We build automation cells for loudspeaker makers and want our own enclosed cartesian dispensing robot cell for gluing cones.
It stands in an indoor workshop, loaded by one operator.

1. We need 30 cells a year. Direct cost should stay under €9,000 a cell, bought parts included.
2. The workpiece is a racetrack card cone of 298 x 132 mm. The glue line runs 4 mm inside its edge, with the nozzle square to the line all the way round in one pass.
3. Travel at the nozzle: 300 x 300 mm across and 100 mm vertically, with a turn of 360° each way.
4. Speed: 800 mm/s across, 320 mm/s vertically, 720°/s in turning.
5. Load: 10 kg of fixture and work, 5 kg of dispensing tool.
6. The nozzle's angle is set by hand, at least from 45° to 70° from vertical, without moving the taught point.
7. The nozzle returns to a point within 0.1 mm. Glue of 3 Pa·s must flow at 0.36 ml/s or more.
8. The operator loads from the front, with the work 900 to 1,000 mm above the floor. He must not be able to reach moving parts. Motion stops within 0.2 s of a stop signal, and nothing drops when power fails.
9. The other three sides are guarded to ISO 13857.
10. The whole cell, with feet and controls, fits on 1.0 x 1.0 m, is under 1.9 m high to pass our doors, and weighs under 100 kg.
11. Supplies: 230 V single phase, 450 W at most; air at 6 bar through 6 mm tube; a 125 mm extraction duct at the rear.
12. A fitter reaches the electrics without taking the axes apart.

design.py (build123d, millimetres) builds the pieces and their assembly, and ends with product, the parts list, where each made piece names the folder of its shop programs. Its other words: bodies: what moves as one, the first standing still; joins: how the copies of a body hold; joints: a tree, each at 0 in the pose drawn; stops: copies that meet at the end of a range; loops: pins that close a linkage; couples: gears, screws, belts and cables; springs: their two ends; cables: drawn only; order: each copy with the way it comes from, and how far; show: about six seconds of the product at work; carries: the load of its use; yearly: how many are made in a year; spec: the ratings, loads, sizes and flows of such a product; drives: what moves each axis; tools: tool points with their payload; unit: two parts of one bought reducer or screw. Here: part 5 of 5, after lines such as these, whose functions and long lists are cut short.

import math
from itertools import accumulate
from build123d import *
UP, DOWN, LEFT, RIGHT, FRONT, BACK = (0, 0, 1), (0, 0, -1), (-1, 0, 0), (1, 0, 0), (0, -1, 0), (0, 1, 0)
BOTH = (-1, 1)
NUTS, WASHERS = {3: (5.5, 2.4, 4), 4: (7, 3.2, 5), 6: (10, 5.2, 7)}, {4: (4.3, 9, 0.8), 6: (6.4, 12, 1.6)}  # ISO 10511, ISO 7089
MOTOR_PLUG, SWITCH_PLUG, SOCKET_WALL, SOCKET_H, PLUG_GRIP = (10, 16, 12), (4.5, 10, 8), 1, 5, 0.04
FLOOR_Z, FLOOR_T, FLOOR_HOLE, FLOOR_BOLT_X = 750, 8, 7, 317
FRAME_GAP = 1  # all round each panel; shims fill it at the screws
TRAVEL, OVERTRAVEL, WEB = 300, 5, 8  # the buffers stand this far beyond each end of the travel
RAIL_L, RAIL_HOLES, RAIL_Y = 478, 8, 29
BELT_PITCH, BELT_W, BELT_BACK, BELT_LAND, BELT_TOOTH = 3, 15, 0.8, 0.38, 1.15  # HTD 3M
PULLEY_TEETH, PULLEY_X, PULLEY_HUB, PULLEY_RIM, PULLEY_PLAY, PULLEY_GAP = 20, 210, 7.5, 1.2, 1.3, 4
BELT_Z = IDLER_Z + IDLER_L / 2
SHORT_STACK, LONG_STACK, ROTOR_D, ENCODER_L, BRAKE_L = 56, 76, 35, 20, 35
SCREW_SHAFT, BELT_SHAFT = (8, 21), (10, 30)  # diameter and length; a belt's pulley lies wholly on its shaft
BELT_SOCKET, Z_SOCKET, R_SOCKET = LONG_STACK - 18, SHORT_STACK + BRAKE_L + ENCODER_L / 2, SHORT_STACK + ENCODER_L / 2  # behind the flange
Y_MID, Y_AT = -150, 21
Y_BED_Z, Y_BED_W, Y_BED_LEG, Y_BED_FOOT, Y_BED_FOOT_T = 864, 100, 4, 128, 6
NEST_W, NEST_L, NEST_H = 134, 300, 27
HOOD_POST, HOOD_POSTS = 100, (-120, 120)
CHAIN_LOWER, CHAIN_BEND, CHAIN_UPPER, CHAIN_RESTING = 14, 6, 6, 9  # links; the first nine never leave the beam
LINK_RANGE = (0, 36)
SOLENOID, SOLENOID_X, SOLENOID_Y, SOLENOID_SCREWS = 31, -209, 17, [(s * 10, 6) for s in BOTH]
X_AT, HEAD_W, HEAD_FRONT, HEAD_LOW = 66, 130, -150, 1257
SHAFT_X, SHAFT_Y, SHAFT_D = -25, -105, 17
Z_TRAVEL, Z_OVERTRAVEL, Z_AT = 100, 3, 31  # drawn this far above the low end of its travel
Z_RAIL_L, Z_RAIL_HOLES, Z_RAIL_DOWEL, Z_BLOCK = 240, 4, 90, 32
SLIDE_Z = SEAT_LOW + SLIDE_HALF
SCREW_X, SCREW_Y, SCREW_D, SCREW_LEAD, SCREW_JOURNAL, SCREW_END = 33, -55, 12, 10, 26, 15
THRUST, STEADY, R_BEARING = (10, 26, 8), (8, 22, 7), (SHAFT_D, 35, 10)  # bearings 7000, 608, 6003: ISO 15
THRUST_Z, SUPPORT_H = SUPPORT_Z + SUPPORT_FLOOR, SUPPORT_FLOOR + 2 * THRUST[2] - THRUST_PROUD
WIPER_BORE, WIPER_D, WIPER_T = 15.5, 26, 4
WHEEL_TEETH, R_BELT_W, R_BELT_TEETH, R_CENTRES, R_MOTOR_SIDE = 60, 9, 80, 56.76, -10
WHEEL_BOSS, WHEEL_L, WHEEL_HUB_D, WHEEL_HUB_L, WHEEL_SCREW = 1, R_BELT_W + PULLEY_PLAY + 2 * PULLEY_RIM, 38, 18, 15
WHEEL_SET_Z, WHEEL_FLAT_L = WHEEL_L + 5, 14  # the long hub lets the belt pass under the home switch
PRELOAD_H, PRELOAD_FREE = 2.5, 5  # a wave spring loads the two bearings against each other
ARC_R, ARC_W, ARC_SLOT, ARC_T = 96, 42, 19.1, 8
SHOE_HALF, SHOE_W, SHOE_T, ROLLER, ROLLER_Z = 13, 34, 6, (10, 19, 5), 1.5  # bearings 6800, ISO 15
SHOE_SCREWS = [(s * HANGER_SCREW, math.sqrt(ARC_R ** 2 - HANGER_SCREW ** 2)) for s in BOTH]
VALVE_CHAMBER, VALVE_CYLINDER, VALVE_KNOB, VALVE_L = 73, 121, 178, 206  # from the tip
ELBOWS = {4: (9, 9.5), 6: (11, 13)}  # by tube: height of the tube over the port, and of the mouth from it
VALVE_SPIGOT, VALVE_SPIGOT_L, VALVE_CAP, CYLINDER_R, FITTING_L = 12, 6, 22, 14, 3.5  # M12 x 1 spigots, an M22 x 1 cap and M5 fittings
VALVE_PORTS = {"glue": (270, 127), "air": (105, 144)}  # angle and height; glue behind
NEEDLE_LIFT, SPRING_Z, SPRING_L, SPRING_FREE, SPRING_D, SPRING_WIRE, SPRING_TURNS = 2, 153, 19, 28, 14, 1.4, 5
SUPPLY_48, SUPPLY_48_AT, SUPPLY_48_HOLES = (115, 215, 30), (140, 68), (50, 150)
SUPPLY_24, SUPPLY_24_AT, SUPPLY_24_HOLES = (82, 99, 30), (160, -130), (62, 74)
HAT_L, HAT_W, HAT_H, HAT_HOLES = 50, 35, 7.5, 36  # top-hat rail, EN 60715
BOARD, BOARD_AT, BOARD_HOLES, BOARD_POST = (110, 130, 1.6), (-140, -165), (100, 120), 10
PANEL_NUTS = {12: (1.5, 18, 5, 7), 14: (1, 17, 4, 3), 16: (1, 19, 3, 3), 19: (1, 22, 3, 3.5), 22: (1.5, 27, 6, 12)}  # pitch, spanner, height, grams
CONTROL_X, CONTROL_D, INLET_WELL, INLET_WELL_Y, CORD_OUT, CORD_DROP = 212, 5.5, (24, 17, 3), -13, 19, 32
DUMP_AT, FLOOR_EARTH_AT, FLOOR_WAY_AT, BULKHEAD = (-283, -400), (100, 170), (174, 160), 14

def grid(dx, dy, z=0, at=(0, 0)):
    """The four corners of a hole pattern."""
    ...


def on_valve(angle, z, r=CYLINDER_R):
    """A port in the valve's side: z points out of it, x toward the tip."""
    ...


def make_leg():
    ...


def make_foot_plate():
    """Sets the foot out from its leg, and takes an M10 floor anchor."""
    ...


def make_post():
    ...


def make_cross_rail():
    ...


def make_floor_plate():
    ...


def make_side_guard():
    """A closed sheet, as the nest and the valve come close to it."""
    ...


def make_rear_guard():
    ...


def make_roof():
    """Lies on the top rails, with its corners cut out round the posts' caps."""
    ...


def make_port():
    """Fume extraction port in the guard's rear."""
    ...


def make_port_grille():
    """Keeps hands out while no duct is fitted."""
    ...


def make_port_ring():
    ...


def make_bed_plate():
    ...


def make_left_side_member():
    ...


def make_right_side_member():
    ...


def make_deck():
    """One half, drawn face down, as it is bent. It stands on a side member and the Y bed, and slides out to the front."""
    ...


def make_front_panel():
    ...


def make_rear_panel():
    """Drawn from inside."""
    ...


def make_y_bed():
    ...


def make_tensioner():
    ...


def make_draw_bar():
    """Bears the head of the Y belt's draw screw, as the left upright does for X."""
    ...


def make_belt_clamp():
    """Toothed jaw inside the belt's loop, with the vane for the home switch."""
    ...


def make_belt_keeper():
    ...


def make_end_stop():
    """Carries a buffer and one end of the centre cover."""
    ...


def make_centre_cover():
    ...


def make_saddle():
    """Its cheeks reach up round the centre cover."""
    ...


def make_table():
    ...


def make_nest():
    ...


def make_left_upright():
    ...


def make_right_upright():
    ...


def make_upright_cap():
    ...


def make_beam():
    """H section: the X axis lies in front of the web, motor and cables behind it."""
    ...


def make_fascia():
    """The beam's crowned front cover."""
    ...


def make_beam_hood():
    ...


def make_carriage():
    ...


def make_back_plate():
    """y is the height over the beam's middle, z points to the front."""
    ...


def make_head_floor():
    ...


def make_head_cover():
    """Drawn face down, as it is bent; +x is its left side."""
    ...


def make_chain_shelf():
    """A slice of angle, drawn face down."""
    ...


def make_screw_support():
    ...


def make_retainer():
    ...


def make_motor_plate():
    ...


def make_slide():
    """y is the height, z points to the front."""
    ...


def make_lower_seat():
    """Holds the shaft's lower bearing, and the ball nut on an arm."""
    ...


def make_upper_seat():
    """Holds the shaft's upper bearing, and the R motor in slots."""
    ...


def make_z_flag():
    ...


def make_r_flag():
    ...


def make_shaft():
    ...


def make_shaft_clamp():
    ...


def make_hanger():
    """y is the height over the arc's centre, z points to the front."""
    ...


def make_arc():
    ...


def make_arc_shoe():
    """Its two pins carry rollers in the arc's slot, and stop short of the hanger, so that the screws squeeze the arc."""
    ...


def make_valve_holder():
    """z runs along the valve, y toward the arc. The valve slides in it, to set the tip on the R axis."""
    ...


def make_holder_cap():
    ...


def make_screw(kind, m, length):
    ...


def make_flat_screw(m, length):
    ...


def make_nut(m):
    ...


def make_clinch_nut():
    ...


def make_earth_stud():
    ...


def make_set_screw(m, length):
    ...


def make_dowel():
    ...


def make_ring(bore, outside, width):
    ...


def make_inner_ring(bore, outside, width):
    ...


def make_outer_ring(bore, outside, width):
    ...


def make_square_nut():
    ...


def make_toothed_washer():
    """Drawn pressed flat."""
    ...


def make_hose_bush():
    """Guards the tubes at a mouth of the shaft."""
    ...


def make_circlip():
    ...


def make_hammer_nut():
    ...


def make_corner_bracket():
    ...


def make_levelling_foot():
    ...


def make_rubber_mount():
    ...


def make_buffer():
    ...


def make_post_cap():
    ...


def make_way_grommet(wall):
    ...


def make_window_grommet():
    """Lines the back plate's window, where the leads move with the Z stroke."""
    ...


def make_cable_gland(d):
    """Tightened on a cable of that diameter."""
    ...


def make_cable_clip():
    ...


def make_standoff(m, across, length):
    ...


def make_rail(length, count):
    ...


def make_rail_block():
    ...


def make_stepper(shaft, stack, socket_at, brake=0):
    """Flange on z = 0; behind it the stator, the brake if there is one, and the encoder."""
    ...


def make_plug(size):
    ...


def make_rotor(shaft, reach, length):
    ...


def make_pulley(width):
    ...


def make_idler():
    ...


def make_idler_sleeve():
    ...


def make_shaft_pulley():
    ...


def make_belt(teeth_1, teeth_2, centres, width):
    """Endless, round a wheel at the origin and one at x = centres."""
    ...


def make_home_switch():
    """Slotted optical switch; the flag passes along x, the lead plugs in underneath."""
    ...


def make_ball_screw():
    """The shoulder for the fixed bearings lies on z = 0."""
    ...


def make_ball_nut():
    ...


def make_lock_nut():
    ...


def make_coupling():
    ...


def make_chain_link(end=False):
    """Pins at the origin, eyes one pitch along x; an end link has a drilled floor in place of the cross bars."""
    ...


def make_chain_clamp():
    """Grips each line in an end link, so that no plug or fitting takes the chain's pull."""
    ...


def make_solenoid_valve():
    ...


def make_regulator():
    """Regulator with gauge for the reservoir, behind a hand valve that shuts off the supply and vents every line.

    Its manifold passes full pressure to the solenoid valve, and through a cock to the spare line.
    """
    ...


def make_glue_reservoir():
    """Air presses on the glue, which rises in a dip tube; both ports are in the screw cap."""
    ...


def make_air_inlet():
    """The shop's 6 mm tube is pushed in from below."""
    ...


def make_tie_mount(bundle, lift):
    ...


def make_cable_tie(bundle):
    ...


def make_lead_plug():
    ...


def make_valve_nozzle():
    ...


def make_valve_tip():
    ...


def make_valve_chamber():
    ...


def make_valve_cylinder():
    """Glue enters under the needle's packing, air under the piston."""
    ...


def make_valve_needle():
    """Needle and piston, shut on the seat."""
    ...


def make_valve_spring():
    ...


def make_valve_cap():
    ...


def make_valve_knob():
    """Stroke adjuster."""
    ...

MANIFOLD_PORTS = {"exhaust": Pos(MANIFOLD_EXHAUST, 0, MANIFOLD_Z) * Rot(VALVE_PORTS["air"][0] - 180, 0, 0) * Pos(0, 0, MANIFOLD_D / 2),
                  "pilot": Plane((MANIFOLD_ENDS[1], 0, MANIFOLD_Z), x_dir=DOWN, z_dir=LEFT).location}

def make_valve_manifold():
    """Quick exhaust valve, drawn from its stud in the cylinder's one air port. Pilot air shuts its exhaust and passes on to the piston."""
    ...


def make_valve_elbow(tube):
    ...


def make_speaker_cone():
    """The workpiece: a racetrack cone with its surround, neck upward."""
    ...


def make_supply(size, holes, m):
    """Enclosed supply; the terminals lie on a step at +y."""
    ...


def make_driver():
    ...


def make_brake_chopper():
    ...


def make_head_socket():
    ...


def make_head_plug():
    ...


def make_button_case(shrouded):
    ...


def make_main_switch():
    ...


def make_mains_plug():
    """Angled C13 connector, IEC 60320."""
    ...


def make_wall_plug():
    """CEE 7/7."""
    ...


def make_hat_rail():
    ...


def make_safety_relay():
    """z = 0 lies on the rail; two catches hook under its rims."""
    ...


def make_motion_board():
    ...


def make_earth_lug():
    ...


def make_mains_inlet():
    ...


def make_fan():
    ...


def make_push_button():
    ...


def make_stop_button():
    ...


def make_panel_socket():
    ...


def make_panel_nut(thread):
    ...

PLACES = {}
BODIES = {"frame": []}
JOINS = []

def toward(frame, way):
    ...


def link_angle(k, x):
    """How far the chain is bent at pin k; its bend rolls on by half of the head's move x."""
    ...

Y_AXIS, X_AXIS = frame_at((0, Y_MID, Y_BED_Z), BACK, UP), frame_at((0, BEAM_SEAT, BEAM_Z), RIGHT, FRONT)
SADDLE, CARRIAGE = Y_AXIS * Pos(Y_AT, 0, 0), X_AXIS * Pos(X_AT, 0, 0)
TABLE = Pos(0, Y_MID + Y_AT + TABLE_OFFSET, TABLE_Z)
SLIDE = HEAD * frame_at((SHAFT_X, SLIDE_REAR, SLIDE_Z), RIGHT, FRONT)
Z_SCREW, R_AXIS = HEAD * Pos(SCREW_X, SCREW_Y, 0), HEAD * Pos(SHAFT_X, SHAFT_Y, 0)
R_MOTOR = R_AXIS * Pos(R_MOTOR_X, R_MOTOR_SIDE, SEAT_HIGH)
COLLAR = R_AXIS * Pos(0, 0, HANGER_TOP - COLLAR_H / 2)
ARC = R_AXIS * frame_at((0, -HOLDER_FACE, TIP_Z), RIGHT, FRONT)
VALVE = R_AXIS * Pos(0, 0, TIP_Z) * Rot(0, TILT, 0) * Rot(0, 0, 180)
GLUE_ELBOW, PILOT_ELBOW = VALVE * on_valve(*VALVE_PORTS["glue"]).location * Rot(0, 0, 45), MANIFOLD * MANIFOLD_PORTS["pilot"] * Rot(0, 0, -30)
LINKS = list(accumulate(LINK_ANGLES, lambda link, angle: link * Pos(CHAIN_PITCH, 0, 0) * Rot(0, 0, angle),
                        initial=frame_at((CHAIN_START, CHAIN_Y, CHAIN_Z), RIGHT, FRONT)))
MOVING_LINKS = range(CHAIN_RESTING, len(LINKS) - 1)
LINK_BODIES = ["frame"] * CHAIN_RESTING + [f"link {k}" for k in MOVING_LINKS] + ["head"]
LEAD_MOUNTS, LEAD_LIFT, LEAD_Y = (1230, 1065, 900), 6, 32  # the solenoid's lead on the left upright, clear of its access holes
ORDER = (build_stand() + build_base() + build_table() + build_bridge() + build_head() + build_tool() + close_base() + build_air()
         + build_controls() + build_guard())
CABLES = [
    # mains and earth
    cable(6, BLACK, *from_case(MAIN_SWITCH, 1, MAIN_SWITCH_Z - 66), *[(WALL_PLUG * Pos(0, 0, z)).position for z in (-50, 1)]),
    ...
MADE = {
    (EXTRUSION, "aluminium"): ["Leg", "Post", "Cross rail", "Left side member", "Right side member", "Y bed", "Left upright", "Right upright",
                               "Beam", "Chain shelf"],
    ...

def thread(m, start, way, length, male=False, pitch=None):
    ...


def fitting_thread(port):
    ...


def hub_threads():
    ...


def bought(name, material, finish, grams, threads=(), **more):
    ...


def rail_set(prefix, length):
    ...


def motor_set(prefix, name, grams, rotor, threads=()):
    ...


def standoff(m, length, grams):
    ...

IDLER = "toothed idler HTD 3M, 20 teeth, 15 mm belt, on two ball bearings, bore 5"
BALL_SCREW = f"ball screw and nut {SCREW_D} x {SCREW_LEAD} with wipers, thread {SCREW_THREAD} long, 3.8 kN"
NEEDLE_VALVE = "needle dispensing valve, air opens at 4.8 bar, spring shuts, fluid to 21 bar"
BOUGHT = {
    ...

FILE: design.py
    "Post cap": bought("end cap for profile 30 x 30", "PA6", "black plastic", 3),
    **{piece: bought("cable gland M12 x 1.5, cable 3.5 to 7 mm, nylon", "PA6", "black plastic", 4, [thread(12, (0, 0, 0), DOWN, 7, True, 1.5)])
       for piece in ("Cable gland", "Control gland")},
    "Cable clip": bought("nylon P-clip 5 mm, 10 wide, M4, black", "PA6", "black plastic", 1),
    "Way grommet": bought("rubber grommet for a 25 mm hole, 25 x 22, 4 mm panel", "rubber", "black rubber", 1.5, flexible=True),
    "Window grommet": bought("rubber grommet strip for a 10 mm wall, cut to 122", "rubber", "black rubber", 3.5, flexible=True),
    "Floor grommet": bought("rubber grommet for a 25 mm hole, 25 x 22, 8 mm panel", "rubber", "black rubber", 2, flexible=True),
    "Board standoff": standoff(3, BOARD_POST, 2),
    "Hood standoff": standoff(6, HOOD_POST, 54),
    **rail_set("Rail", RAIL_L),
    **rail_set("Z rail", Z_RAIL_L),
    **motor_set("Belt motor", "closed-loop stepper motor NEMA 23, 2 N m, 4 A, rotor 500 g cm2, shaft 10 for 170 N radial, "
                              "1000-line encoder", 1180, 320),
    **motor_set("Z motor", "closed-loop stepper motor NEMA 23, 1.2 N m, 2.8 A, 1000-line encoder, power-off brake 0.5 N m 24 V", 1150, 170),
    **motor_set("R motor", "closed-loop stepper motor NEMA 23, 1.2 N m, 2.8 A, rotor 300 g cm2, shaft 10 for 170 N radial, "
                           "battery-free multi-turn absolute encoder", 840, 210),
    "Motor plug": bought("keyed cable connector, 12 poles, 5 A", "PA6", "white plastic", 2),
    "Sensor plug": bought("keyed cable connector, 3 poles, pitch 2.5", "PA6", "white plastic", 0.4),
    "Head socket": bought("D-sub panel connector, 37 poles, 5 A", "PBT", "nickel", 14),
    "Head plug": bought("D-sub cable connector with hood, 37 poles, 5 A", "PBT", "grey plastic", 40),
    "Drive pulley": bought("timing pulley HTD 3M, 20 teeth, 15 mm belt, bore 10", "aluminium", "aluminium", 13, hub_threads()),
    "R pulley": bought("timing pulley HTD 3M, 20 teeth, 9 mm belt, bore 10", "aluminium", "aluminium", 11, hub_threads()),
    "Shaft pulley": bought("timing pulley HTD 3M, 60 teeth, 9 mm belt, bore 17", "aluminium", "aluminium", 120,
                           [*[thread(5, Vector(way) * -WHEEL_HUB_D / 2 + (0, 0, WHEEL_SET_Z), way, (WHEEL_HUB_D - SHAFT_D) / 2)
                              for way in (RIGHT, BACK)],
                            *[thread(3, (s * WHEEL_SCREW, 0, WHEEL_L + WHEEL_HUB_L), DOWN, 8) for s in BOTH]]),
    "Idler": bought(IDLER, "aluminium", "aluminium", 10),
    "Idler sleeve": bought(IDLER, "bearing steel", "ground steel", 8),
    "Axis belt": bought("timing belt HTD 3M, 15 wide, endless, 900 long", "rubber", "black rubber", 30, flexible=True),
    "R belt": bought(f"timing belt HTD 3M, 9 wide, endless, {R_BELT_TEETH * BELT_PITCH} long", "rubber", "black rubber", 5, flexible=True),
    "Home switch": bought("slotted optical switch 5 to 24 V, NPN, slot 5", "PBT", "black plastic", 4),
    "Ball screw": bought(BALL_SCREW, "bearing steel", "bright steel", 150, [thread(10, (0, 0, SCREW_JOURNAL), DOWN, 12, True, 1)]),
    "Ball nut": bought(BALL_SCREW, "bearing steel", "grey steel", 137),
    "Lock nut": bought("self-locking bearing nut M10 x 1", "steel", "blackened steel", 8, [thread(10, (0, 0, 0), UP, 8, pitch=1)]),
    "Coupling": bought("clamping disc coupling 25 x 30, bores 8 and 8, 2 N m", "aluminium", "aluminium", 32,
                       [thread(3, (8, 0.5, s * 10), BACK, 8) for s in BOTH]),
    "Wiper": bought(f"felt wiper ring {WIPER_BORE} x {WIPER_D} x {WIPER_T}", "felt", "grey felt", 0.4),
    **{piece: bought("cable chain 15 x 40 inside, pitch 25, bend radius 48, with dividers and end links", "PA6", "black plastic", 6)
       for piece in ("Chain link", "Chain end")},
    "Chain clamp": bought("strain relief cable clamp for a chain 40 wide, six ways, rubber", "rubber", "black rubber", 4),
    "Solenoid valve": bought("3/2 solenoid valve 24 V 2 W, normally shut, 4 mm push-in ports", "aluminium", "black plastic", 85,
                             [thread(3, (x, -SOLENOID / 2, SOLENOID / 2 + z), BACK, 10) for x, z, _ in grid(16, 16)]),
    "Dump valve": bought("3/2 solenoid valve 24 V 2 W, normally shut, 4 mm push-in ports, with silencer", "aluminium", "black plastic", 85),
    "Regulator": bought("air regulator 0.5 to 7 bar with gauge, on a manifold with a venting 3/2 hand valve and one cock", "aluminium",
                        "dark grey paint", 290),
    "Glue reservoir": bought("pressure reservoir 140 ml, 7 bar, with dip tube, push-in ports 4 and 6 mm", "aluminium", "aluminium", 170),
    "Air inlet": bought("bulkhead push-in elbow, 6 mm tube at both ends, M14 x 1", "brass", "nickel", 35,
                        [thread(BULKHEAD, (0, 0, 0), DOWN, 18, True, 1)]),
    **{piece: bought(f"self-adhesive cable tie mount with tie, closed on {d} mm", "PA6", "black plastic", 1)
       for piece, d in (("Tie mount", 14), ("Lead mount", 4))},
    "Lead plug": bought("in-line connector M8, 2 poles, 24 V 3 A", "PA6", "black plastic", 8),
    "Coil tie": bought("cable tie 4.8 x 120", "PA6", "black plastic", 0.3, flexible=True),
    "Floor tie": bought("cable tie 4.8 x 160", "PA6", "black plastic", 0.4, flexible=True),
    "Valve chamber": bought("fluid chamber of the needle valve", "stainless steel 303", "stainless steel", 170,
                            [thread(VALVE_SPIGOT, (0, 0, z), way, VALVE_SPIGOT_L + 1, pitch=1)
                             for z, way in ((VALVE_CHAMBER, UP), (VALVE_CYLINDER, DOWN))]),
    "Valve nozzle": bought("seat and tip adapter of the needle valve", "PP", "black plastic", 16,
                           [thread(VALVE_SPIGOT, (0, 0, VALVE_CHAMBER), UP, VALVE_SPIGOT_L, True, 1)]),
    "Valve tip": bought("dispensing cannula 2.6 x 1.6 x 20", "stainless steel 303", "stainless steel", 0.5),
    "Valve cylinder": bought(NEEDLE_VALVE, "aluminium", "black paint", 62,
                             [thread(VALVE_SPIGOT, (0, 0, VALVE_CYLINDER), DOWN, VALVE_SPIGOT_L, True, 1),
                              thread(VALVE_CAP, (0, 0, VALVE_KNOB), DOWN, VALVE_SPIGOT_L, pitch=1),
                              *[fitting_thread(on_valve(*at)) for at in VALVE_PORTS.values()]]),
    "Valve needle": bought(NEEDLE_VALVE, "stainless steel 303", "stainless steel", 22),
    "Valve spring": bought(f"compression spring {SPRING_WIRE} x {SPRING_D + SPRING_WIRE}, free length {SPRING_FREE}", "spring steel", "bright steel",
                           3),
    "Valve cap": bought("cylinder cap of the needle valve", "aluminium", "black paint", 5,
                        [thread(m, (0, 0, VALVE_KNOB), DOWN, VALVE_SPIGOT_L, male, pitch)
                         for m, male, pitch in ((VALVE_CAP, True, 1), (8, False, 0.5))]),
    "Valve knob": bought("stroke adjusting screw M8 x 0.5 of the needle valve", "stainless steel 303", "stainless steel", 18,
                         [thread(8, (0, 0, VALVE_KNOB), DOWN, 16, True, 0.5)]),
    "Valve manifold": bought("quick exhaust valve, inlet, outlet and exhaust M5", "brass", "nickel", 12,
                             [thread(5, (0, 0, 0), DOWN, FITTING_L, True), *[fitting_thread(Plane(port)) for port in MANIFOLD_PORTS.values()]]),
    "Valve elbow": bought("push-in elbow M5, 4 mm tube", "PBT", "white plastic", 2, [thread(5, (0, 0, 0), DOWN, FITTING_L, True)]),
    "Glue elbow": bought("push-in elbow M5, 6 mm tube", "PP", "black plastic", 3, [thread(5, (0, 0, 0), DOWN, FITTING_L, True)]),
    "Speaker cone": bought("racetrack loudspeaker cone with surround", "card", "black plastic", 30, prop=True),
    "Motor supply": bought("switch-mode supply in a case, 230 V in, 48 V 7.3 A out", "aluminium", "aluminium", 760,
                           [thread(4, p, UP, 5) for p in grid(*SUPPLY_48_HOLES)]),
    "Logic supply": bought("switch-mode supply in a case, 100 to 240 V in, 24 V 2.2 A out", "aluminium", "aluminium", 230,
                           [thread(3, p, UP, 5) for p in grid(*SUPPLY_24_HOLES)]),
    "Stepper driver": bought("closed-loop stepper driver 24 to 72 V, 6 A peak, two-channel safe torque off", "aluminium", "black paint", 280),
    "Brake chopper": bought("brake chopper with resistor, clamps at 53 V, 50 W, 600 W peak", "aluminium", "black paint", 150),
    "Safety relay": bought("configurable safety relay 24 V: stop, two-hand, enabling and guard inputs, instant and delayed outputs of 2 A", "PC",
                           "yellow plastic", 190),
    "Palm button": bought("shrouded 40 mm palm button in an enclosure, 1 NO and 1 NC, 24 V", "PC", "dark grey plastic", 210),
    "Stop station": bought("emergency stop button in an enclosure, 40 mm head, twist release, 2 NC", "PC", "red plastic", 190),
    "Main switch": bought("lockable rotary main switch with 4 A trip in an enclosure, 2 poles, 250 V", "PC", "yellow plastic", 280),
    "Mains plug": bought("angled appliance connector C13 on a cord of 3 x 0.75 mm2, 250 V 10 A", "PVC", "black plastic", 30),
    "Wall plug": bought("mains plug CEE 7/7 on a cord of 3 x 0.75 mm2, 250 V 16 A", "PVC", "black plastic", 45),
    "Hat rail": bought(f"top-hat rail {HAT_W} x {HAT_H}, EN 60715, {HAT_L} long", "mild steel", "zinc steel", 17),
    "Earth lug": bought("ring terminal M4, 1.5 mm2", "copper", "tin", 1),
    "Mains inlet": bought("IEC appliance inlet C14 with switch and fuse T4A, 250 V 10 A, screwed", "PA6", "black plastic", 60),
    "Fan": bought("axial fan 60 x 60 x 25, 24 V 2 W, 38 m3/h", "PBT", "black plastic", 64),
    "Push button": bought("panel push button 19 mm, momentary, flush, 5 A", "stainless steel 304", "stainless steel", 25,
                          [thread(19, (0, 0, 0), DOWN, 16, True, 1)]),
    "Stop button": bought("emergency stop button 22 mm, 40 mm head, twist release, 2 NC", "PA6", "red plastic", 56,
                          [thread(22, (0, 0, 0), DOWN, 13, True, 1.5)]),
    **{piece: bought("circular panel socket 16 mm, 12 pins, 3 A", "zinc", "nickel", 12, [thread(16, (0, 0, 0), DOWN, 10, True, 1)])
       for piece in ("Pendant socket", "Interlock socket")},
    **{f"Panel nut M{m}": bought(f"panel nut M{m} x {pitch}", "brass", "nickel", grams, [thread(m, (0, 0, 0), DOWN, high, pitch=pitch)])
       for m, (pitch, _, high, grams) in PANEL_NUTS.items()},
}

JOINS += [
    ["Coupling-1", "Ball screw-1", "clamp"], ["Coupling-1", "Z motor rotor-1", "clamp"],
    ["Shaft clamp-1", "Shaft-1", "clamp"], ["Valve holder-1", "Valve chamber-1", "clamp"], ["Holder cap-1", "Valve chamber-1", "clamp"],
    ["Bearing 6003 outer ring-1", "Lower seat-1", "press"], ["Bearing 6003 outer ring-2", "Upper seat-1", "press"],
    ["Bearing 608 inner ring-1", "Ball screw-1", "press"],
    *[[f"Circlip-{k}", "Shaft-1", "snap"] for k in (1, 2)],
    ["Valve tip-1", "Valve nozzle-1", "press"],
    *[[f"Way grommet-{k + 1}", "Y bed-1", "snap"] for k in range(len(PLACES["Way grommet"]))],
    *[[f"Bearing 6800 inner ring-{k}", "Arc shoe-1", "glue"] for k in (1, 2)],  # retaining compound
    ["Wiper-1", "Head floor-1", "glue"], ["Tie mount-1", "Head cover-1", "glue"],
    ["Speaker cone-1", "Nest-1", "rests"],
]


def copies(piece, part):
    return [place * part for place in PLACES[piece]]


if __name__ == "__main__":
    assembly = Compound(children=[
        *copies("Leg", make_leg()),  # Leg
        *copies("Levelling foot", make_levelling_foot()),  # Levelling foot
        *copies("Cross rail", make_cross_rail()),  # Cross rail
        *copies("Hammer nut", make_hammer_nut()),  # Hammer nut
        *copies("Corner bracket", make_corner_bracket()),  # Corner bracket
        *copies("Floor plate", make_floor_plate()),  # Floor plate
        *copies("Bed plate", make_bed_plate()),  # Bed plate
        *copies("Left side member", make_left_side_member()),  # Left side member
        *copies("Right side member", make_right_side_member()),  # Right side member
        *copies("Motor supply", make_supply(SUPPLY_48, SUPPLY_48_HOLES, 4)),  # Motor supply
        *copies("Logic supply", make_supply(SUPPLY_24, SUPPLY_24_HOLES, 3)),  # Logic supply
        *copies("Rubber mount", make_rubber_mount()),  # Rubber mount
        *copies("Washer M6", make_ring(*WASHERS[6])),  # Washer M6
        *copies("Nut M6", make_nut(6)),  # Nut M6
        *copies("Y bed", make_y_bed()),  # Y bed
        *copies("Way grommet", make_way_grommet(Y_BED_LEG)),  # Way grommet
        *copies("Rail", make_rail(RAIL_L, RAIL_HOLES)),  # Rail
        *copies("Rail block", make_rail_block()),  # Rail block
        *copies("Belt motor", make_stepper(BELT_SHAFT, LONG_STACK, BELT_SOCKET)),  # Belt motor
        *copies("Belt motor rotor", make_rotor(*BELT_SHAFT, LONG_STACK)),  # Belt motor rotor
        *copies("Drive pulley", make_pulley(BELT_W)),  # Drive pulley
        *copies("Pulley set screw", make_set_screw(3, 4)),  # Pulley set screw
        *copies("Tensioner", make_tensioner()),  # Tensioner
        *copies("Washer M4", make_ring(*WASHERS[4])),  # Washer M4
        *copies("Idler sleeve", make_idler_sleeve()),  # Idler sleeve
        *copies("Idler", make_idler()),  # Idler
        *copies("Home switch", make_home_switch()),  # Home switch
        *copies("Belt clamp", make_belt_clamp()),  # Belt clamp
        *copies("Axis belt", make_belt(PULLEY_TEETH, PULLEY_TEETH, 2 * PULLEY_X, BELT_W)),  # Axis belt
        *copies("Belt keeper", make_belt_keeper()),  # Belt keeper
        *copies("End stop", make_end_stop()),  # End stop
        *copies("Buffer", make_buffer()),  # Buffer
        *copies("Z buffer", make_buffer()),  # Z buffer
        *copies("Stepper driver", make_driver()),  # Stepper driver
        *copies("Hat rail", make_hat_rail()),  # Hat rail
        *copies("Safety relay", make_safety_relay()),  # Safety relay
        *copies("Board standoff", make_standoff(3, 5.5, BOARD_POST)),  # Board standoff
        *copies("Motion board", make_motion_board()),  # Motion board
        *copies("Earth lug", make_earth_lug()),  # Earth lug
        *copies("Saddle", make_saddle()),  # Saddle
        *copies("Table", make_table()),  # Table
        *copies("Centre cover", make_centre_cover()),  # Centre cover
        *copies("Dowel", make_dowel()),  # Dowel
        *copies("Nest", make_nest()),  # Nest
        *copies("Speaker cone", make_speaker_cone()),  # Speaker cone
        *copies("Left upright", make_left_upright()),  # Left upright
        *copies("Right upright", make_right_upright()),  # Right upright
        *copies("Beam", make_beam()),  # Beam
        *copies("Carriage", make_carriage()),  # Carriage
        *copies("Upright cap", make_upright_cap()),  # Upright cap
        *copies("Fascia", make_fascia()),  # Fascia
        *copies("Hood standoff", make_standoff(6, 10, HOOD_POST)),  # Hood standoff
        *copies("Beam hood", make_beam_hood()),  # Beam hood
        *copies("Solenoid valve", make_solenoid_valve()),  # Solenoid valve
        *copies("Back plate", make_back_plate()),  # Back plate
        *copies("Window grommet", make_window_grommet()),  # Window grommet
        *copies("Z rail", make_rail(Z_RAIL_L, Z_RAIL_HOLES)),  # Z rail
        *copies("Z rail block", make_rail_block()),  # Z rail block
        *copies("Lower seat", make_lower_seat()),  # Lower seat
        *copies("Bearing 6003 inner ring", make_inner_ring(*R_BEARING)),  # Bearing 6003 inner ring
        *copies("Bearing 6003 outer ring", make_outer_ring(*R_BEARING)),  # Bearing 6003 outer ring
        *copies("Ball nut", make_ball_nut()),  # Ball nut
        *copies("Ball screw", make_ball_screw()),  # Ball screw
        *copies("Slide", make_slide()),  # Slide
        *copies("Upper seat", make_upper_seat()),  # Upper seat
        *copies("R motor", make_stepper(BELT_SHAFT, SHORT_STACK, R_SOCKET)),  # R motor
        *copies("R motor rotor", make_rotor(*BELT_SHAFT, SHORT_STACK)),  # R motor rotor
        *copies("R pulley", make_pulley(R_BELT_W)),  # R pulley
        *copies("Z flag", make_z_flag()),  # Z flag
        *copies("Cable clip", make_cable_clip()),  # Cable clip
        *copies("Screw support", make_screw_support()),  # Screw support
        *copies("Bearing 7000 inner ring", make_inner_ring(*THRUST)),  # Bearing 7000 inner ring
        *copies("Bearing 7000 outer ring", make_outer_ring(*THRUST)),  # Bearing 7000 outer ring
        *copies("Retainer", make_retainer()),  # Retainer
        *copies("Lock nut", make_lock_nut()),  # Lock nut
        *copies("Coupling", make_coupling()),  # Coupling
        *copies("Motor plate", make_motor_plate()),  # Motor plate
        *copies("Z motor", make_stepper(SCREW_SHAFT, SHORT_STACK, Z_SOCKET, BRAKE_L)),  # Z motor
        *copies("Z motor rotor", make_rotor(*SCREW_SHAFT, SHORT_STACK)),  # Z motor rotor
        *copies("Shaft pulley", make_shaft_pulley()),  # Shaft pulley
        *copies("Shaft", make_shaft()),  # Shaft
        *copies("Circlip", make_circlip()),  # Circlip
        *copies("Set screw", make_set_screw(5, 12)),  # Set screw
        *copies("R belt", make_belt(WHEEL_TEETH, PULLEY_TEETH, R_CENTRES, R_BELT_W)),  # R belt
        *copies("R flag", make_r_flag()),  # R flag
        *copies("Bearing 608 inner ring", make_inner_ring(*STEADY)),  # Bearing 608 inner ring
        *copies("Bearing 608 outer ring", make_outer_ring(*STEADY)),  # Bearing 608 outer ring
        *copies("Head floor", make_head_floor()),  # Head floor
        *copies("Wiper", make_ring(WIPER_BORE, WIPER_D, WIPER_T)),  # Wiper
        *copies("Chain shelf", make_chain_shelf()),  # Chain shelf
        *copies("Chain end", make_chain_link(end=True)),  # Chain end
        *copies("Chain link", make_chain_link()),  # Chain link
        *copies("Chain clamp", make_chain_clamp()),  # Chain clamp
        *copies("Head cover", make_head_cover()),  # Head cover
        *copies("Shaft clamp", make_shaft_clamp()),  # Shaft clamp
        *copies("Hanger", make_hanger()),  # Hanger
        *copies("Valve holder", make_valve_holder()),  # Valve holder
        *copies("Valve chamber", make_valve_chamber()),  # Valve chamber
        *copies("Valve nozzle", make_valve_nozzle()),  # Valve nozzle
        *copies("Valve tip", make_valve_tip()),  # Valve tip
        *copies("Valve cylinder", make_valve_cylinder()),  # Valve cylinder
        *copies("Valve needle", make_valve_needle()),  # Valve needle
        *copies("Valve spring", make_valve_spring()),  # Valve spring
        *copies("Valve cap", make_valve_cap()),  # Valve cap
        *copies("Valve knob", make_valve_knob()),  # Valve knob
        *copies("Valve manifold", make_valve_manifold()),  # Valve manifold
        *copies("Valve elbow", make_valve_elbow(4)),  # Valve elbow
        *copies("Arc", make_arc()),  # Arc
        *copies("Arc shoe", make_arc_shoe()),  # Arc shoe
        *copies("Deck", make_deck()),  # Deck
        *copies("Clinch nut", make_clinch_nut()),  # Clinch nut
        *copies("Earth stud", make_earth_stud()),  # Earth stud

        *copies("Nut M4", make_nut(4)),  # Nut M4
        *copies("Front panel", make_front_panel()),  # Front panel
        *copies("Push button", make_push_button()),  # Push button
        *copies("Stop button", make_stop_button()),  # Stop button
        *copies("Pendant socket", make_panel_socket()),  # Pendant socket
        *copies("Panel nut M19", make_panel_nut(19)),  # Panel nut M19
        *copies("Panel nut M22", make_panel_nut(22)),  # Panel nut M22
        *copies("Panel nut M16", make_panel_nut(16)),  # Panel nut M16
        *copies("Rear panel", make_rear_panel()),  # Rear panel
        *copies("Mains inlet", make_mains_inlet()),  # Mains inlet
        *copies("Nut M3", make_nut(3)),  # Nut M3
        *copies("Fan", make_fan()),  # Fan
        *copies("Cable gland", make_cable_gland(4)),  # Cable gland
        *copies("Panel nut M12", make_panel_nut(12)),  # Panel nut M12
        *copies("Regulator", make_regulator()),  # Regulator
        *copies("Glue reservoir", make_glue_reservoir()),  # Glue reservoir
        *copies("Air inlet", make_air_inlet()),  # Air inlet
        *copies("Tie mount", make_tie_mount(14, 9)),  # Tie mount
        *copies("Coil tie", make_cable_tie(11.5)),  # Coil tie
        *copies("Lead plug", make_lead_plug()),  # Lead plug
        *copies("Floor tie", make_cable_tie(14)),  # Floor tie
        *copies("Post", make_post()),  # Post
        *copies("Post cap", make_post_cap()),  # Post cap
        *copies("Lead mount", make_tie_mount(4, LEAD_LIFT)),  # Lead mount
        *copies("Side guard", make_side_guard()),  # Side guard
        *copies("Rear guard", make_rear_guard()),  # Rear guard
        *copies("Roof", make_roof()),  # Roof
        *copies("Port grille", make_port_grille()),  # Port grille
        *copies("Port", make_port()),  # Port
        *copies("Port ring", make_port_ring()),  # Port ring
        *copies("Foot plate", make_foot_plate()),  # Foot plate
        *copies("Panel shim", make_ring(WASHERS[6][0], 18, FRAME_GAP)),  # Panel shim
        *copies("Draw bar", make_draw_bar()),  # Draw bar
        *copies("Holder cap", make_holder_cap()),  # Holder cap
        *copies("Glue elbow", make_valve_elbow(6)),  # Glue elbow
        *copies("Bearing 6800 inner ring", make_inner_ring(*ROLLER)),  # Bearing 6800 inner ring
        *copies("Bearing 6800 outer ring", make_outer_ring(*ROLLER)),  # Bearing 6800 outer ring
        *copies("Wave spring", make_ring(17.5, 22, PRELOAD_H)),  # Wave spring
        *copies("Hose bush", make_hose_bush()),  # Hose bush
        *copies("Square nut", make_square_nut()),  # Square nut
        *copies("Toothed washer", make_toothed_washer()),  # Toothed washer
        *copies("Motor plug", make_plug(MOTOR_PLUG)),  # Motor plug
        *copies("Sensor plug", make_plug(SWITCH_PLUG)),  # Sensor plug
        *copies("Head socket", make_head_socket()),  # Head socket
        *copies("Head plug", make_head_plug()),  # Head plug
        *copies("Brake chopper", make_brake_chopper()),  # Brake chopper
        *copies("Dump valve", make_solenoid_valve()),  # Dump valve
        *copies("Panel nut M14", make_panel_nut(BULKHEAD)),  # Panel nut M14
        *copies("Interlock socket", make_panel_socket()),  # Interlock socket
        *copies("Control gland", make_cable_gland(CONTROL_D)),  # Control gland
        *copies("Floor grommet", make_way_grommet(FLOOR_T)),  # Floor grommet
        *copies("Palm button", make_button_case(shrouded=True)),  # Palm button
        *copies("Stop station", make_button_case(shrouded=False)),  # Stop station
        *copies("Main switch", make_main_switch()),  # Main switch
        *copies("Mains plug", make_mains_plug()),  # Mains plug
        *copies("Wall plug", make_wall_plug()),  # Wall plug
        *copies("Button screw M3x35", make_screw("Button", 3, 35)),  # Button screw M3x35
        *copies("Button screw M3x6", make_screw("Button", 3, 6)),  # Button screw M3x6
        *copies("Button screw M3x8", make_screw("Button", 3, 8)),  # Button screw M3x8
        *copies("Button screw M4x12", make_screw("Button", 4, 12)),  # Button screw M4x12
        *copies("Button screw M4x14", make_screw("Button", 4, 14)),  # Button screw M4x14
        *copies("Button screw M4x8", make_screw("Button", 4, 8)),  # Button screw M4x8
        *copies("Button screw M5x12", make_screw("Button", 5, 12)),  # Button screw M5x12
        *copies("Button screw M5x14", make_screw("Button", 5, 14)),  # Button screw M5x14
        *copies("Button screw M5x30", make_screw("Button", 5, 30)),  # Button screw M5x30
        *copies("Button screw M6x8", make_screw("Button", 6, 8)),  # Button screw M6x8
        *copies("Cap screw M3x10", make_screw("Cap", 3, 10)),  # Cap screw M3x10
        *copies("Cap screw M3x8", make_screw("Cap", 3, 8)),  # Cap screw M3x8
        *copies("Cap screw M4x10", make_screw("Cap", 4, 10)),  # Cap screw M4x10
        *copies("Cap screw M4x12", make_screw("Cap", 4, 12)),  # Cap screw M4x12
        *copies("Cap screw M4x14", make_screw("Cap", 4, 14)),  # Cap screw M4x14
        *copies("Cap screw M4x16", make_screw("Cap", 4, 16)),  # Cap screw M4x16
        *copies("Cap screw M4x20", make_screw("Cap", 4, 20)),  # Cap screw M4x20
        *copies("Cap screw M4x30", make_screw("Cap", 4, 30)),  # Cap screw M4x30
        *copies("Cap screw M4x35", make_screw("Cap", 4, 35)),  # Cap screw M4x35
        *copies("Cap screw M5x12", make_screw("Cap", 5, 12)),  # Cap screw M5x12
        *copies("Cap screw M5x16", make_screw("Cap", 5, 16)),  # Cap screw M5x16
        *copies("Cap screw M5x20", make_screw("Cap", 5, 20)),  # Cap screw M5x20
        *copies("Cap screw M5x25", make_screw("Cap", 5, 25)),  # Cap screw M5x25
        *copies("Cap screw M6x10", make_screw("Cap", 6, 10)),  # Cap screw M6x10
        *copies("Cap screw M6x12", make_screw("Cap", 6, 12)),  # Cap screw M6x12
        *copies("Cap screw M6x14", make_screw("Cap", 6, 14)),  # Cap screw M6x14
        *copies("Cap screw M6x16", make_screw("Cap", 6, 16)),  # Cap screw M6x16
        *copies("Cap screw M6x20", make_screw("Cap", 6, 20)),  # Cap screw M6x20
        *copies("Cap screw M8x30", make_screw("Cap", 8, 30)),  # Cap screw M8x30
        *copies("Flat screw M3x10", make_flat_screw(3, 10)),  # Flat screw M3x10
    ])

X_RANGE, Y_RANGE = ([s * (TRAVEL / 2 + OVERTRAVEL) - at for s in BOTH] for at in (X_AT, Y_AT))  # from buffer to buffer
Z_RANGE = [-Z_AT - Z_OVERTRAVEL, Z_TRAVEL + Z_OVERTRAVEL - Z_AT]
BELT_TURN = 360 / (PULLEY_TEETH * BELT_PITCH)  # degrees a millimetre


def joint(name, kind, on, moves, frame, axis, **more):
    return {"name": name, "type": kind, "on": on, "moves": moves, "at": frame.position, "axis": toward(frame, axis), **more}


def head_at(x):
    """The head's place, with the chain rolled to suit; the pins in the middle of the bend find their own angle."""
    return {"X": x, **{LINK_BODIES[k]: round(link_angle(k, x) - link_angle(k, 0), 1)
                       for k in MOVING_LINKS if not 0 < k - CHAIN_LOWER <= CHAIN_BEND / 2}}


def bead(end, angle, seconds):
    """The tip over the cone's rim, at an angle round its rear (1) or front (-1) end, with the valve square to the path."""
    x, y = polar(NEST_W / 2 - 5, angle)
    table = SHAFT_Y - TABLE.position.Y - y - end * (NEST_L - NEST_W) / 2
    return {"move": {"Y": round(table), "R": angle, **head_at(round(x - X_AT - SHAFT_X))}, "seconds": seconds, "steady": True}


product = {
    "name": "Four-axis gantry dispensing robot in a guard cell",
    "yearly": 30,
    "pieces": {**{piece: {"folder": piece.lower().replace(" ", "_"), "material": material, "finish": finish}
                  for (material, finish), pieces in MADE.items() for piece in pieces}, **BOUGHT},
    "bodies": BODIES,
    "joins": JOINS,
    "joints": [
        joint("Y", "slide", "frame", "table", SADDLE, RIGHT, range=Y_RANGE),
        joint("X", "slide", "frame", "head", CARRIAGE, RIGHT, range=X_RANGE),
        joint("Z", "slide", "head", "slide", SLIDE, BACK, range=Z_RANGE),
        joint("R", "hinge", "slide", "shaft", R_AXIS * Pos(0, 0, SLIDE_Z), UP, range=[-360, 360]),
        joint("tilt", "hinge", "shaft", "tilt", ARC, DOWN, range=[-23, 18], holds_by=["Arc shoe-1", "Arc-1"]),
        *[joint(f"roller {k + 1}", "hinge", "shaft", f"roller {k + 1}", ARC * Pos(*spot, ARC_T / 2), UP) for k, spot in enumerate(SHOE_SCREWS)],
        # Pilot air lifts the needle, and its spring shuts it.
        joint("needle", "slide", "tilt", "needle", VALVE * Pos(0, 0, SPRING_Z), UP, range=[0, NEEDLE_LIFT], holds_by="load"),
        *[joint(f"{name} {wheel}", "hinge", "frame", f"{name} {wheel}", axis * Pos(x, 0, z), UP)
          for name, axis in (("Y", Y_AXIS), ("X", X_AXIS)) for wheel, x, z in (("rotor", PULLEY_X, -WEB), ("idler", -PULLEY_X, BELT_Z))],
        joint("Z screw", "hinge", "head", "Z screw", Z_SCREW * Pos(0, 0, THRUST_Z), UP),
        joint("R rotor", "hinge", "slide", "R rotor", R_MOTOR, UP),
        *[joint(LINK_BODIES[k], "hinge", LINK_BODIES[k - 1], LINK_BODIES[k], LINKS[k], UP, range=[end - link_angle(k, 0) for end in LINK_RANGE],
                limp=True) for k in MOVING_LINKS],
    ],
    "stops": [{"joint": name, "at": at, "between": [mover, f"{buffer}-{k}"]}
              for name, ends, mover, buffer, pair in (("Y", Y_RANGE, "Saddle-1", "Buffer", (1, 2)), ("X", X_RANGE, "Carriage-1", "Buffer", (3, 4)),
                                                      ("Z", Z_RANGE, "Lower seat-1", "Z buffer", (2, 1))) for at, k in zip(ends, pair)]
             + [{"joint": "needle", "at": at, "between": ["Valve needle-1", end]}
                for at, end in ((0, "Valve nozzle-1"), (NEEDLE_LIFT, "Valve knob-1"))],
    "springs": [{"copy": "Valve spring-1", "from": ["tilt", (VALVE * Pos(0, 0, SPRING_Z + SPRING_L)).position],
                 "to": ["needle", (VALVE * Pos(0, 0, SPRING_Z)).position]}],
    "couples": [
        *[{"follows": f"{name} rotor", "drive": name, "ratio": BELT_TURN, "between": [f"Drive pulley-{k}", f"Belt clamp-{k}"],
           "belt": f"Axis belt-{k}"} for name, k in (("Y", 1), ("X", 2))],
        *[{"follows": f"{name} idler", "drive": f"{name} rotor", "between": [f"Idler-{k}", f"Drive pulley-{k}"], "belt": f"Axis belt-{k}"}
          for name, k in (("Y", 1), ("X", 2))],
        {"follows": "Z screw", "drive": "Z", "ratio": -360 / SCREW_LEAD, "between": ["Ball screw-1", "Ball nut-1"], "unit": True},
        {"follows": "R rotor", "drive": "R", "between": ["R pulley-1", "Shaft pulley-1"], "belt": "R belt-1"},  # 20 : 60 teeth
    ],
    # The drivers limit the belt motors to 1.2 N m on X and Y and 0.55 on R. Peak: that, or Z's holding torque, less the gearing's loss;
    #   rated: half of it on the belts, a third on the screw. The belts pull on the motors' shafts with 140 N (X, Y) and 60 N (R).
    # R turns right round while the shaft is within 85 mm of the middle, or 62 mm with the valve tilted beyond 60 degrees;
    #   further out the controller keeps the valve away from that upright.
    # Homing: Z rises, R turns the valve to the front, X homes and returns to the middle, R homes, Y homes.
    #   R's absolute encoder keeps count without power, and its driver tells the board in which turn the flag is zero.
    "drives": [
        *[{"joint": name, "by": [f"Belt motor-{k}", f"Belt motor rotor-{k}"], "rated": 60, "peak": 120, "speed": 800}
          for name, k in (("Y", 1), ("X", 2))],
        {"joint": "Z", "by": ["Z motor-1", "Z motor rotor-1"], "rated": 220, "peak": 670, "speed": 320, "brake": True},
        {"joint": "R", "by": ["R motor-1", "R motor rotor-1"], "rated": 0.8, "peak": 1.6, "speed": 720},
    ],
    "tools": [{"on": "Shaft clamp-1", "at": COLLAR.position, "payload_kg": 5}, {"on": "Table-1", "at": TABLE.position, "payload_kg": 10}],
    "loops": [{"between": LINK_BODIES[-2:], "at": LINKS[-1].position, "axis": FRONT}],
    # Mains, 230 V, 4 A: wall plug, main switch on the stand, inlet (switch, fuse), both supplies.
    #   Earth to the bed plate, and from there by wires of their own to both panels, both halves of the deck and the floor plate.
    # 48 V, 7.3 A: motor supply straight to the four drivers; the brake chopper takes the axes' braking energy (4.5 J each) above 53 V.
    #   Each motor's cable carries its phases (2.8 A at most, as set) and its encoder, and ends in a keyed plug; the head comes off at its D-sub.
    # 24 V, 2.2 A: logic supply to safety relay and motion board. The relay's outputs carry only the drivers' safe torque off inputs
    #   (two channels of 0.1 A), the dump valve (0.1 A), the board's run input, and the board's brake (0.2 A) and valve (0.1 A) outputs.
    # 5 V, 0.5 A: made on the board, for the controller, the step lines, the four home switches and the pendant. The fan hangs on the board's 24 V.
    # The relay reads both stop buttons, the reset button, both palm buttons, the pendant's stop and enabling switch,
    #   and the interlock socket, where a light curtain or door switch may take the palm buttons' place.
    #   The axes run only while both palm buttons, or for teaching the enabling switch, are held; the start button only arms the program.
    #   Letting go, or a stop, drops the run input: the axes brake within 0.1 s, and after 0.15 s the relay cuts the drives' torque,
    #   shuts the Z brake and vents the needle's piston. A stop also vents the reservoir.
    # Air, 6 bar: inlet, hand valve, manifold; through the solenoid valve and the quick exhaust valve to the needle's piston;
    #   regulated to 4 bar through the dump valve on to the glue. The spare line's cock is shut.
    # Glue: 0.8 m of 6 x 4 PTFE tube, pushed in at both ends; at 4 bar it passes 0.4 ml/s of 3 Pa s, and the bead takes 0.36.
    "cables": CABLES,
    "order": ORDER,
    "show": [
        {"move": {"Z": Z_RANGE[1] - 5, "Y": Y_RANGE[0] + 5}, "seconds": 0.8},
        {**bead(1, 0, 0.6), "steady": False},
        {"move": {"Z": -Z_AT}, "seconds": 0.5},
        {"move": {"needle": NEEDLE_LIFT}, "seconds": 0.1},
        *[bead(1, angle, 0.2) for angle in range(30, 181, 30)],
        bead(-1, 180, 0.8),
        *[bead(-1, angle, 0.2) for angle in range(210, 361, 30)],
        bead(1, 360, 0.8),
        {"move": {"needle": 0}, "seconds": 0.1},
        {"move": {"Z": 30}, "seconds": 0.4},
        {"move": {"Y": 0, "R": 0, **head_at(0)}, "seconds": 0.9},
        {"move": {"Z": 0}, "seconds": 0.3},
    ],
    "carries": [{"on": ["Table-1"], "newtons": 100}, {"on": ["Shaft clamp-1"], "newtons": 50}],
    "spec": {"grams": 81000, "volts": 230, "watts": 450,
             "flows": [{"of": "glue", "bar": 4, "in": (GLUE_ELBOW * Pos(4, 0, ELBOWS[6][0])).position,
                        "out": (VALVE * Pos(0, 0, 2)).position,
                        "open": {"needle": NEEDLE_LIFT}, "shut": {"needle": 0}, "bore": 0.5}]},
}
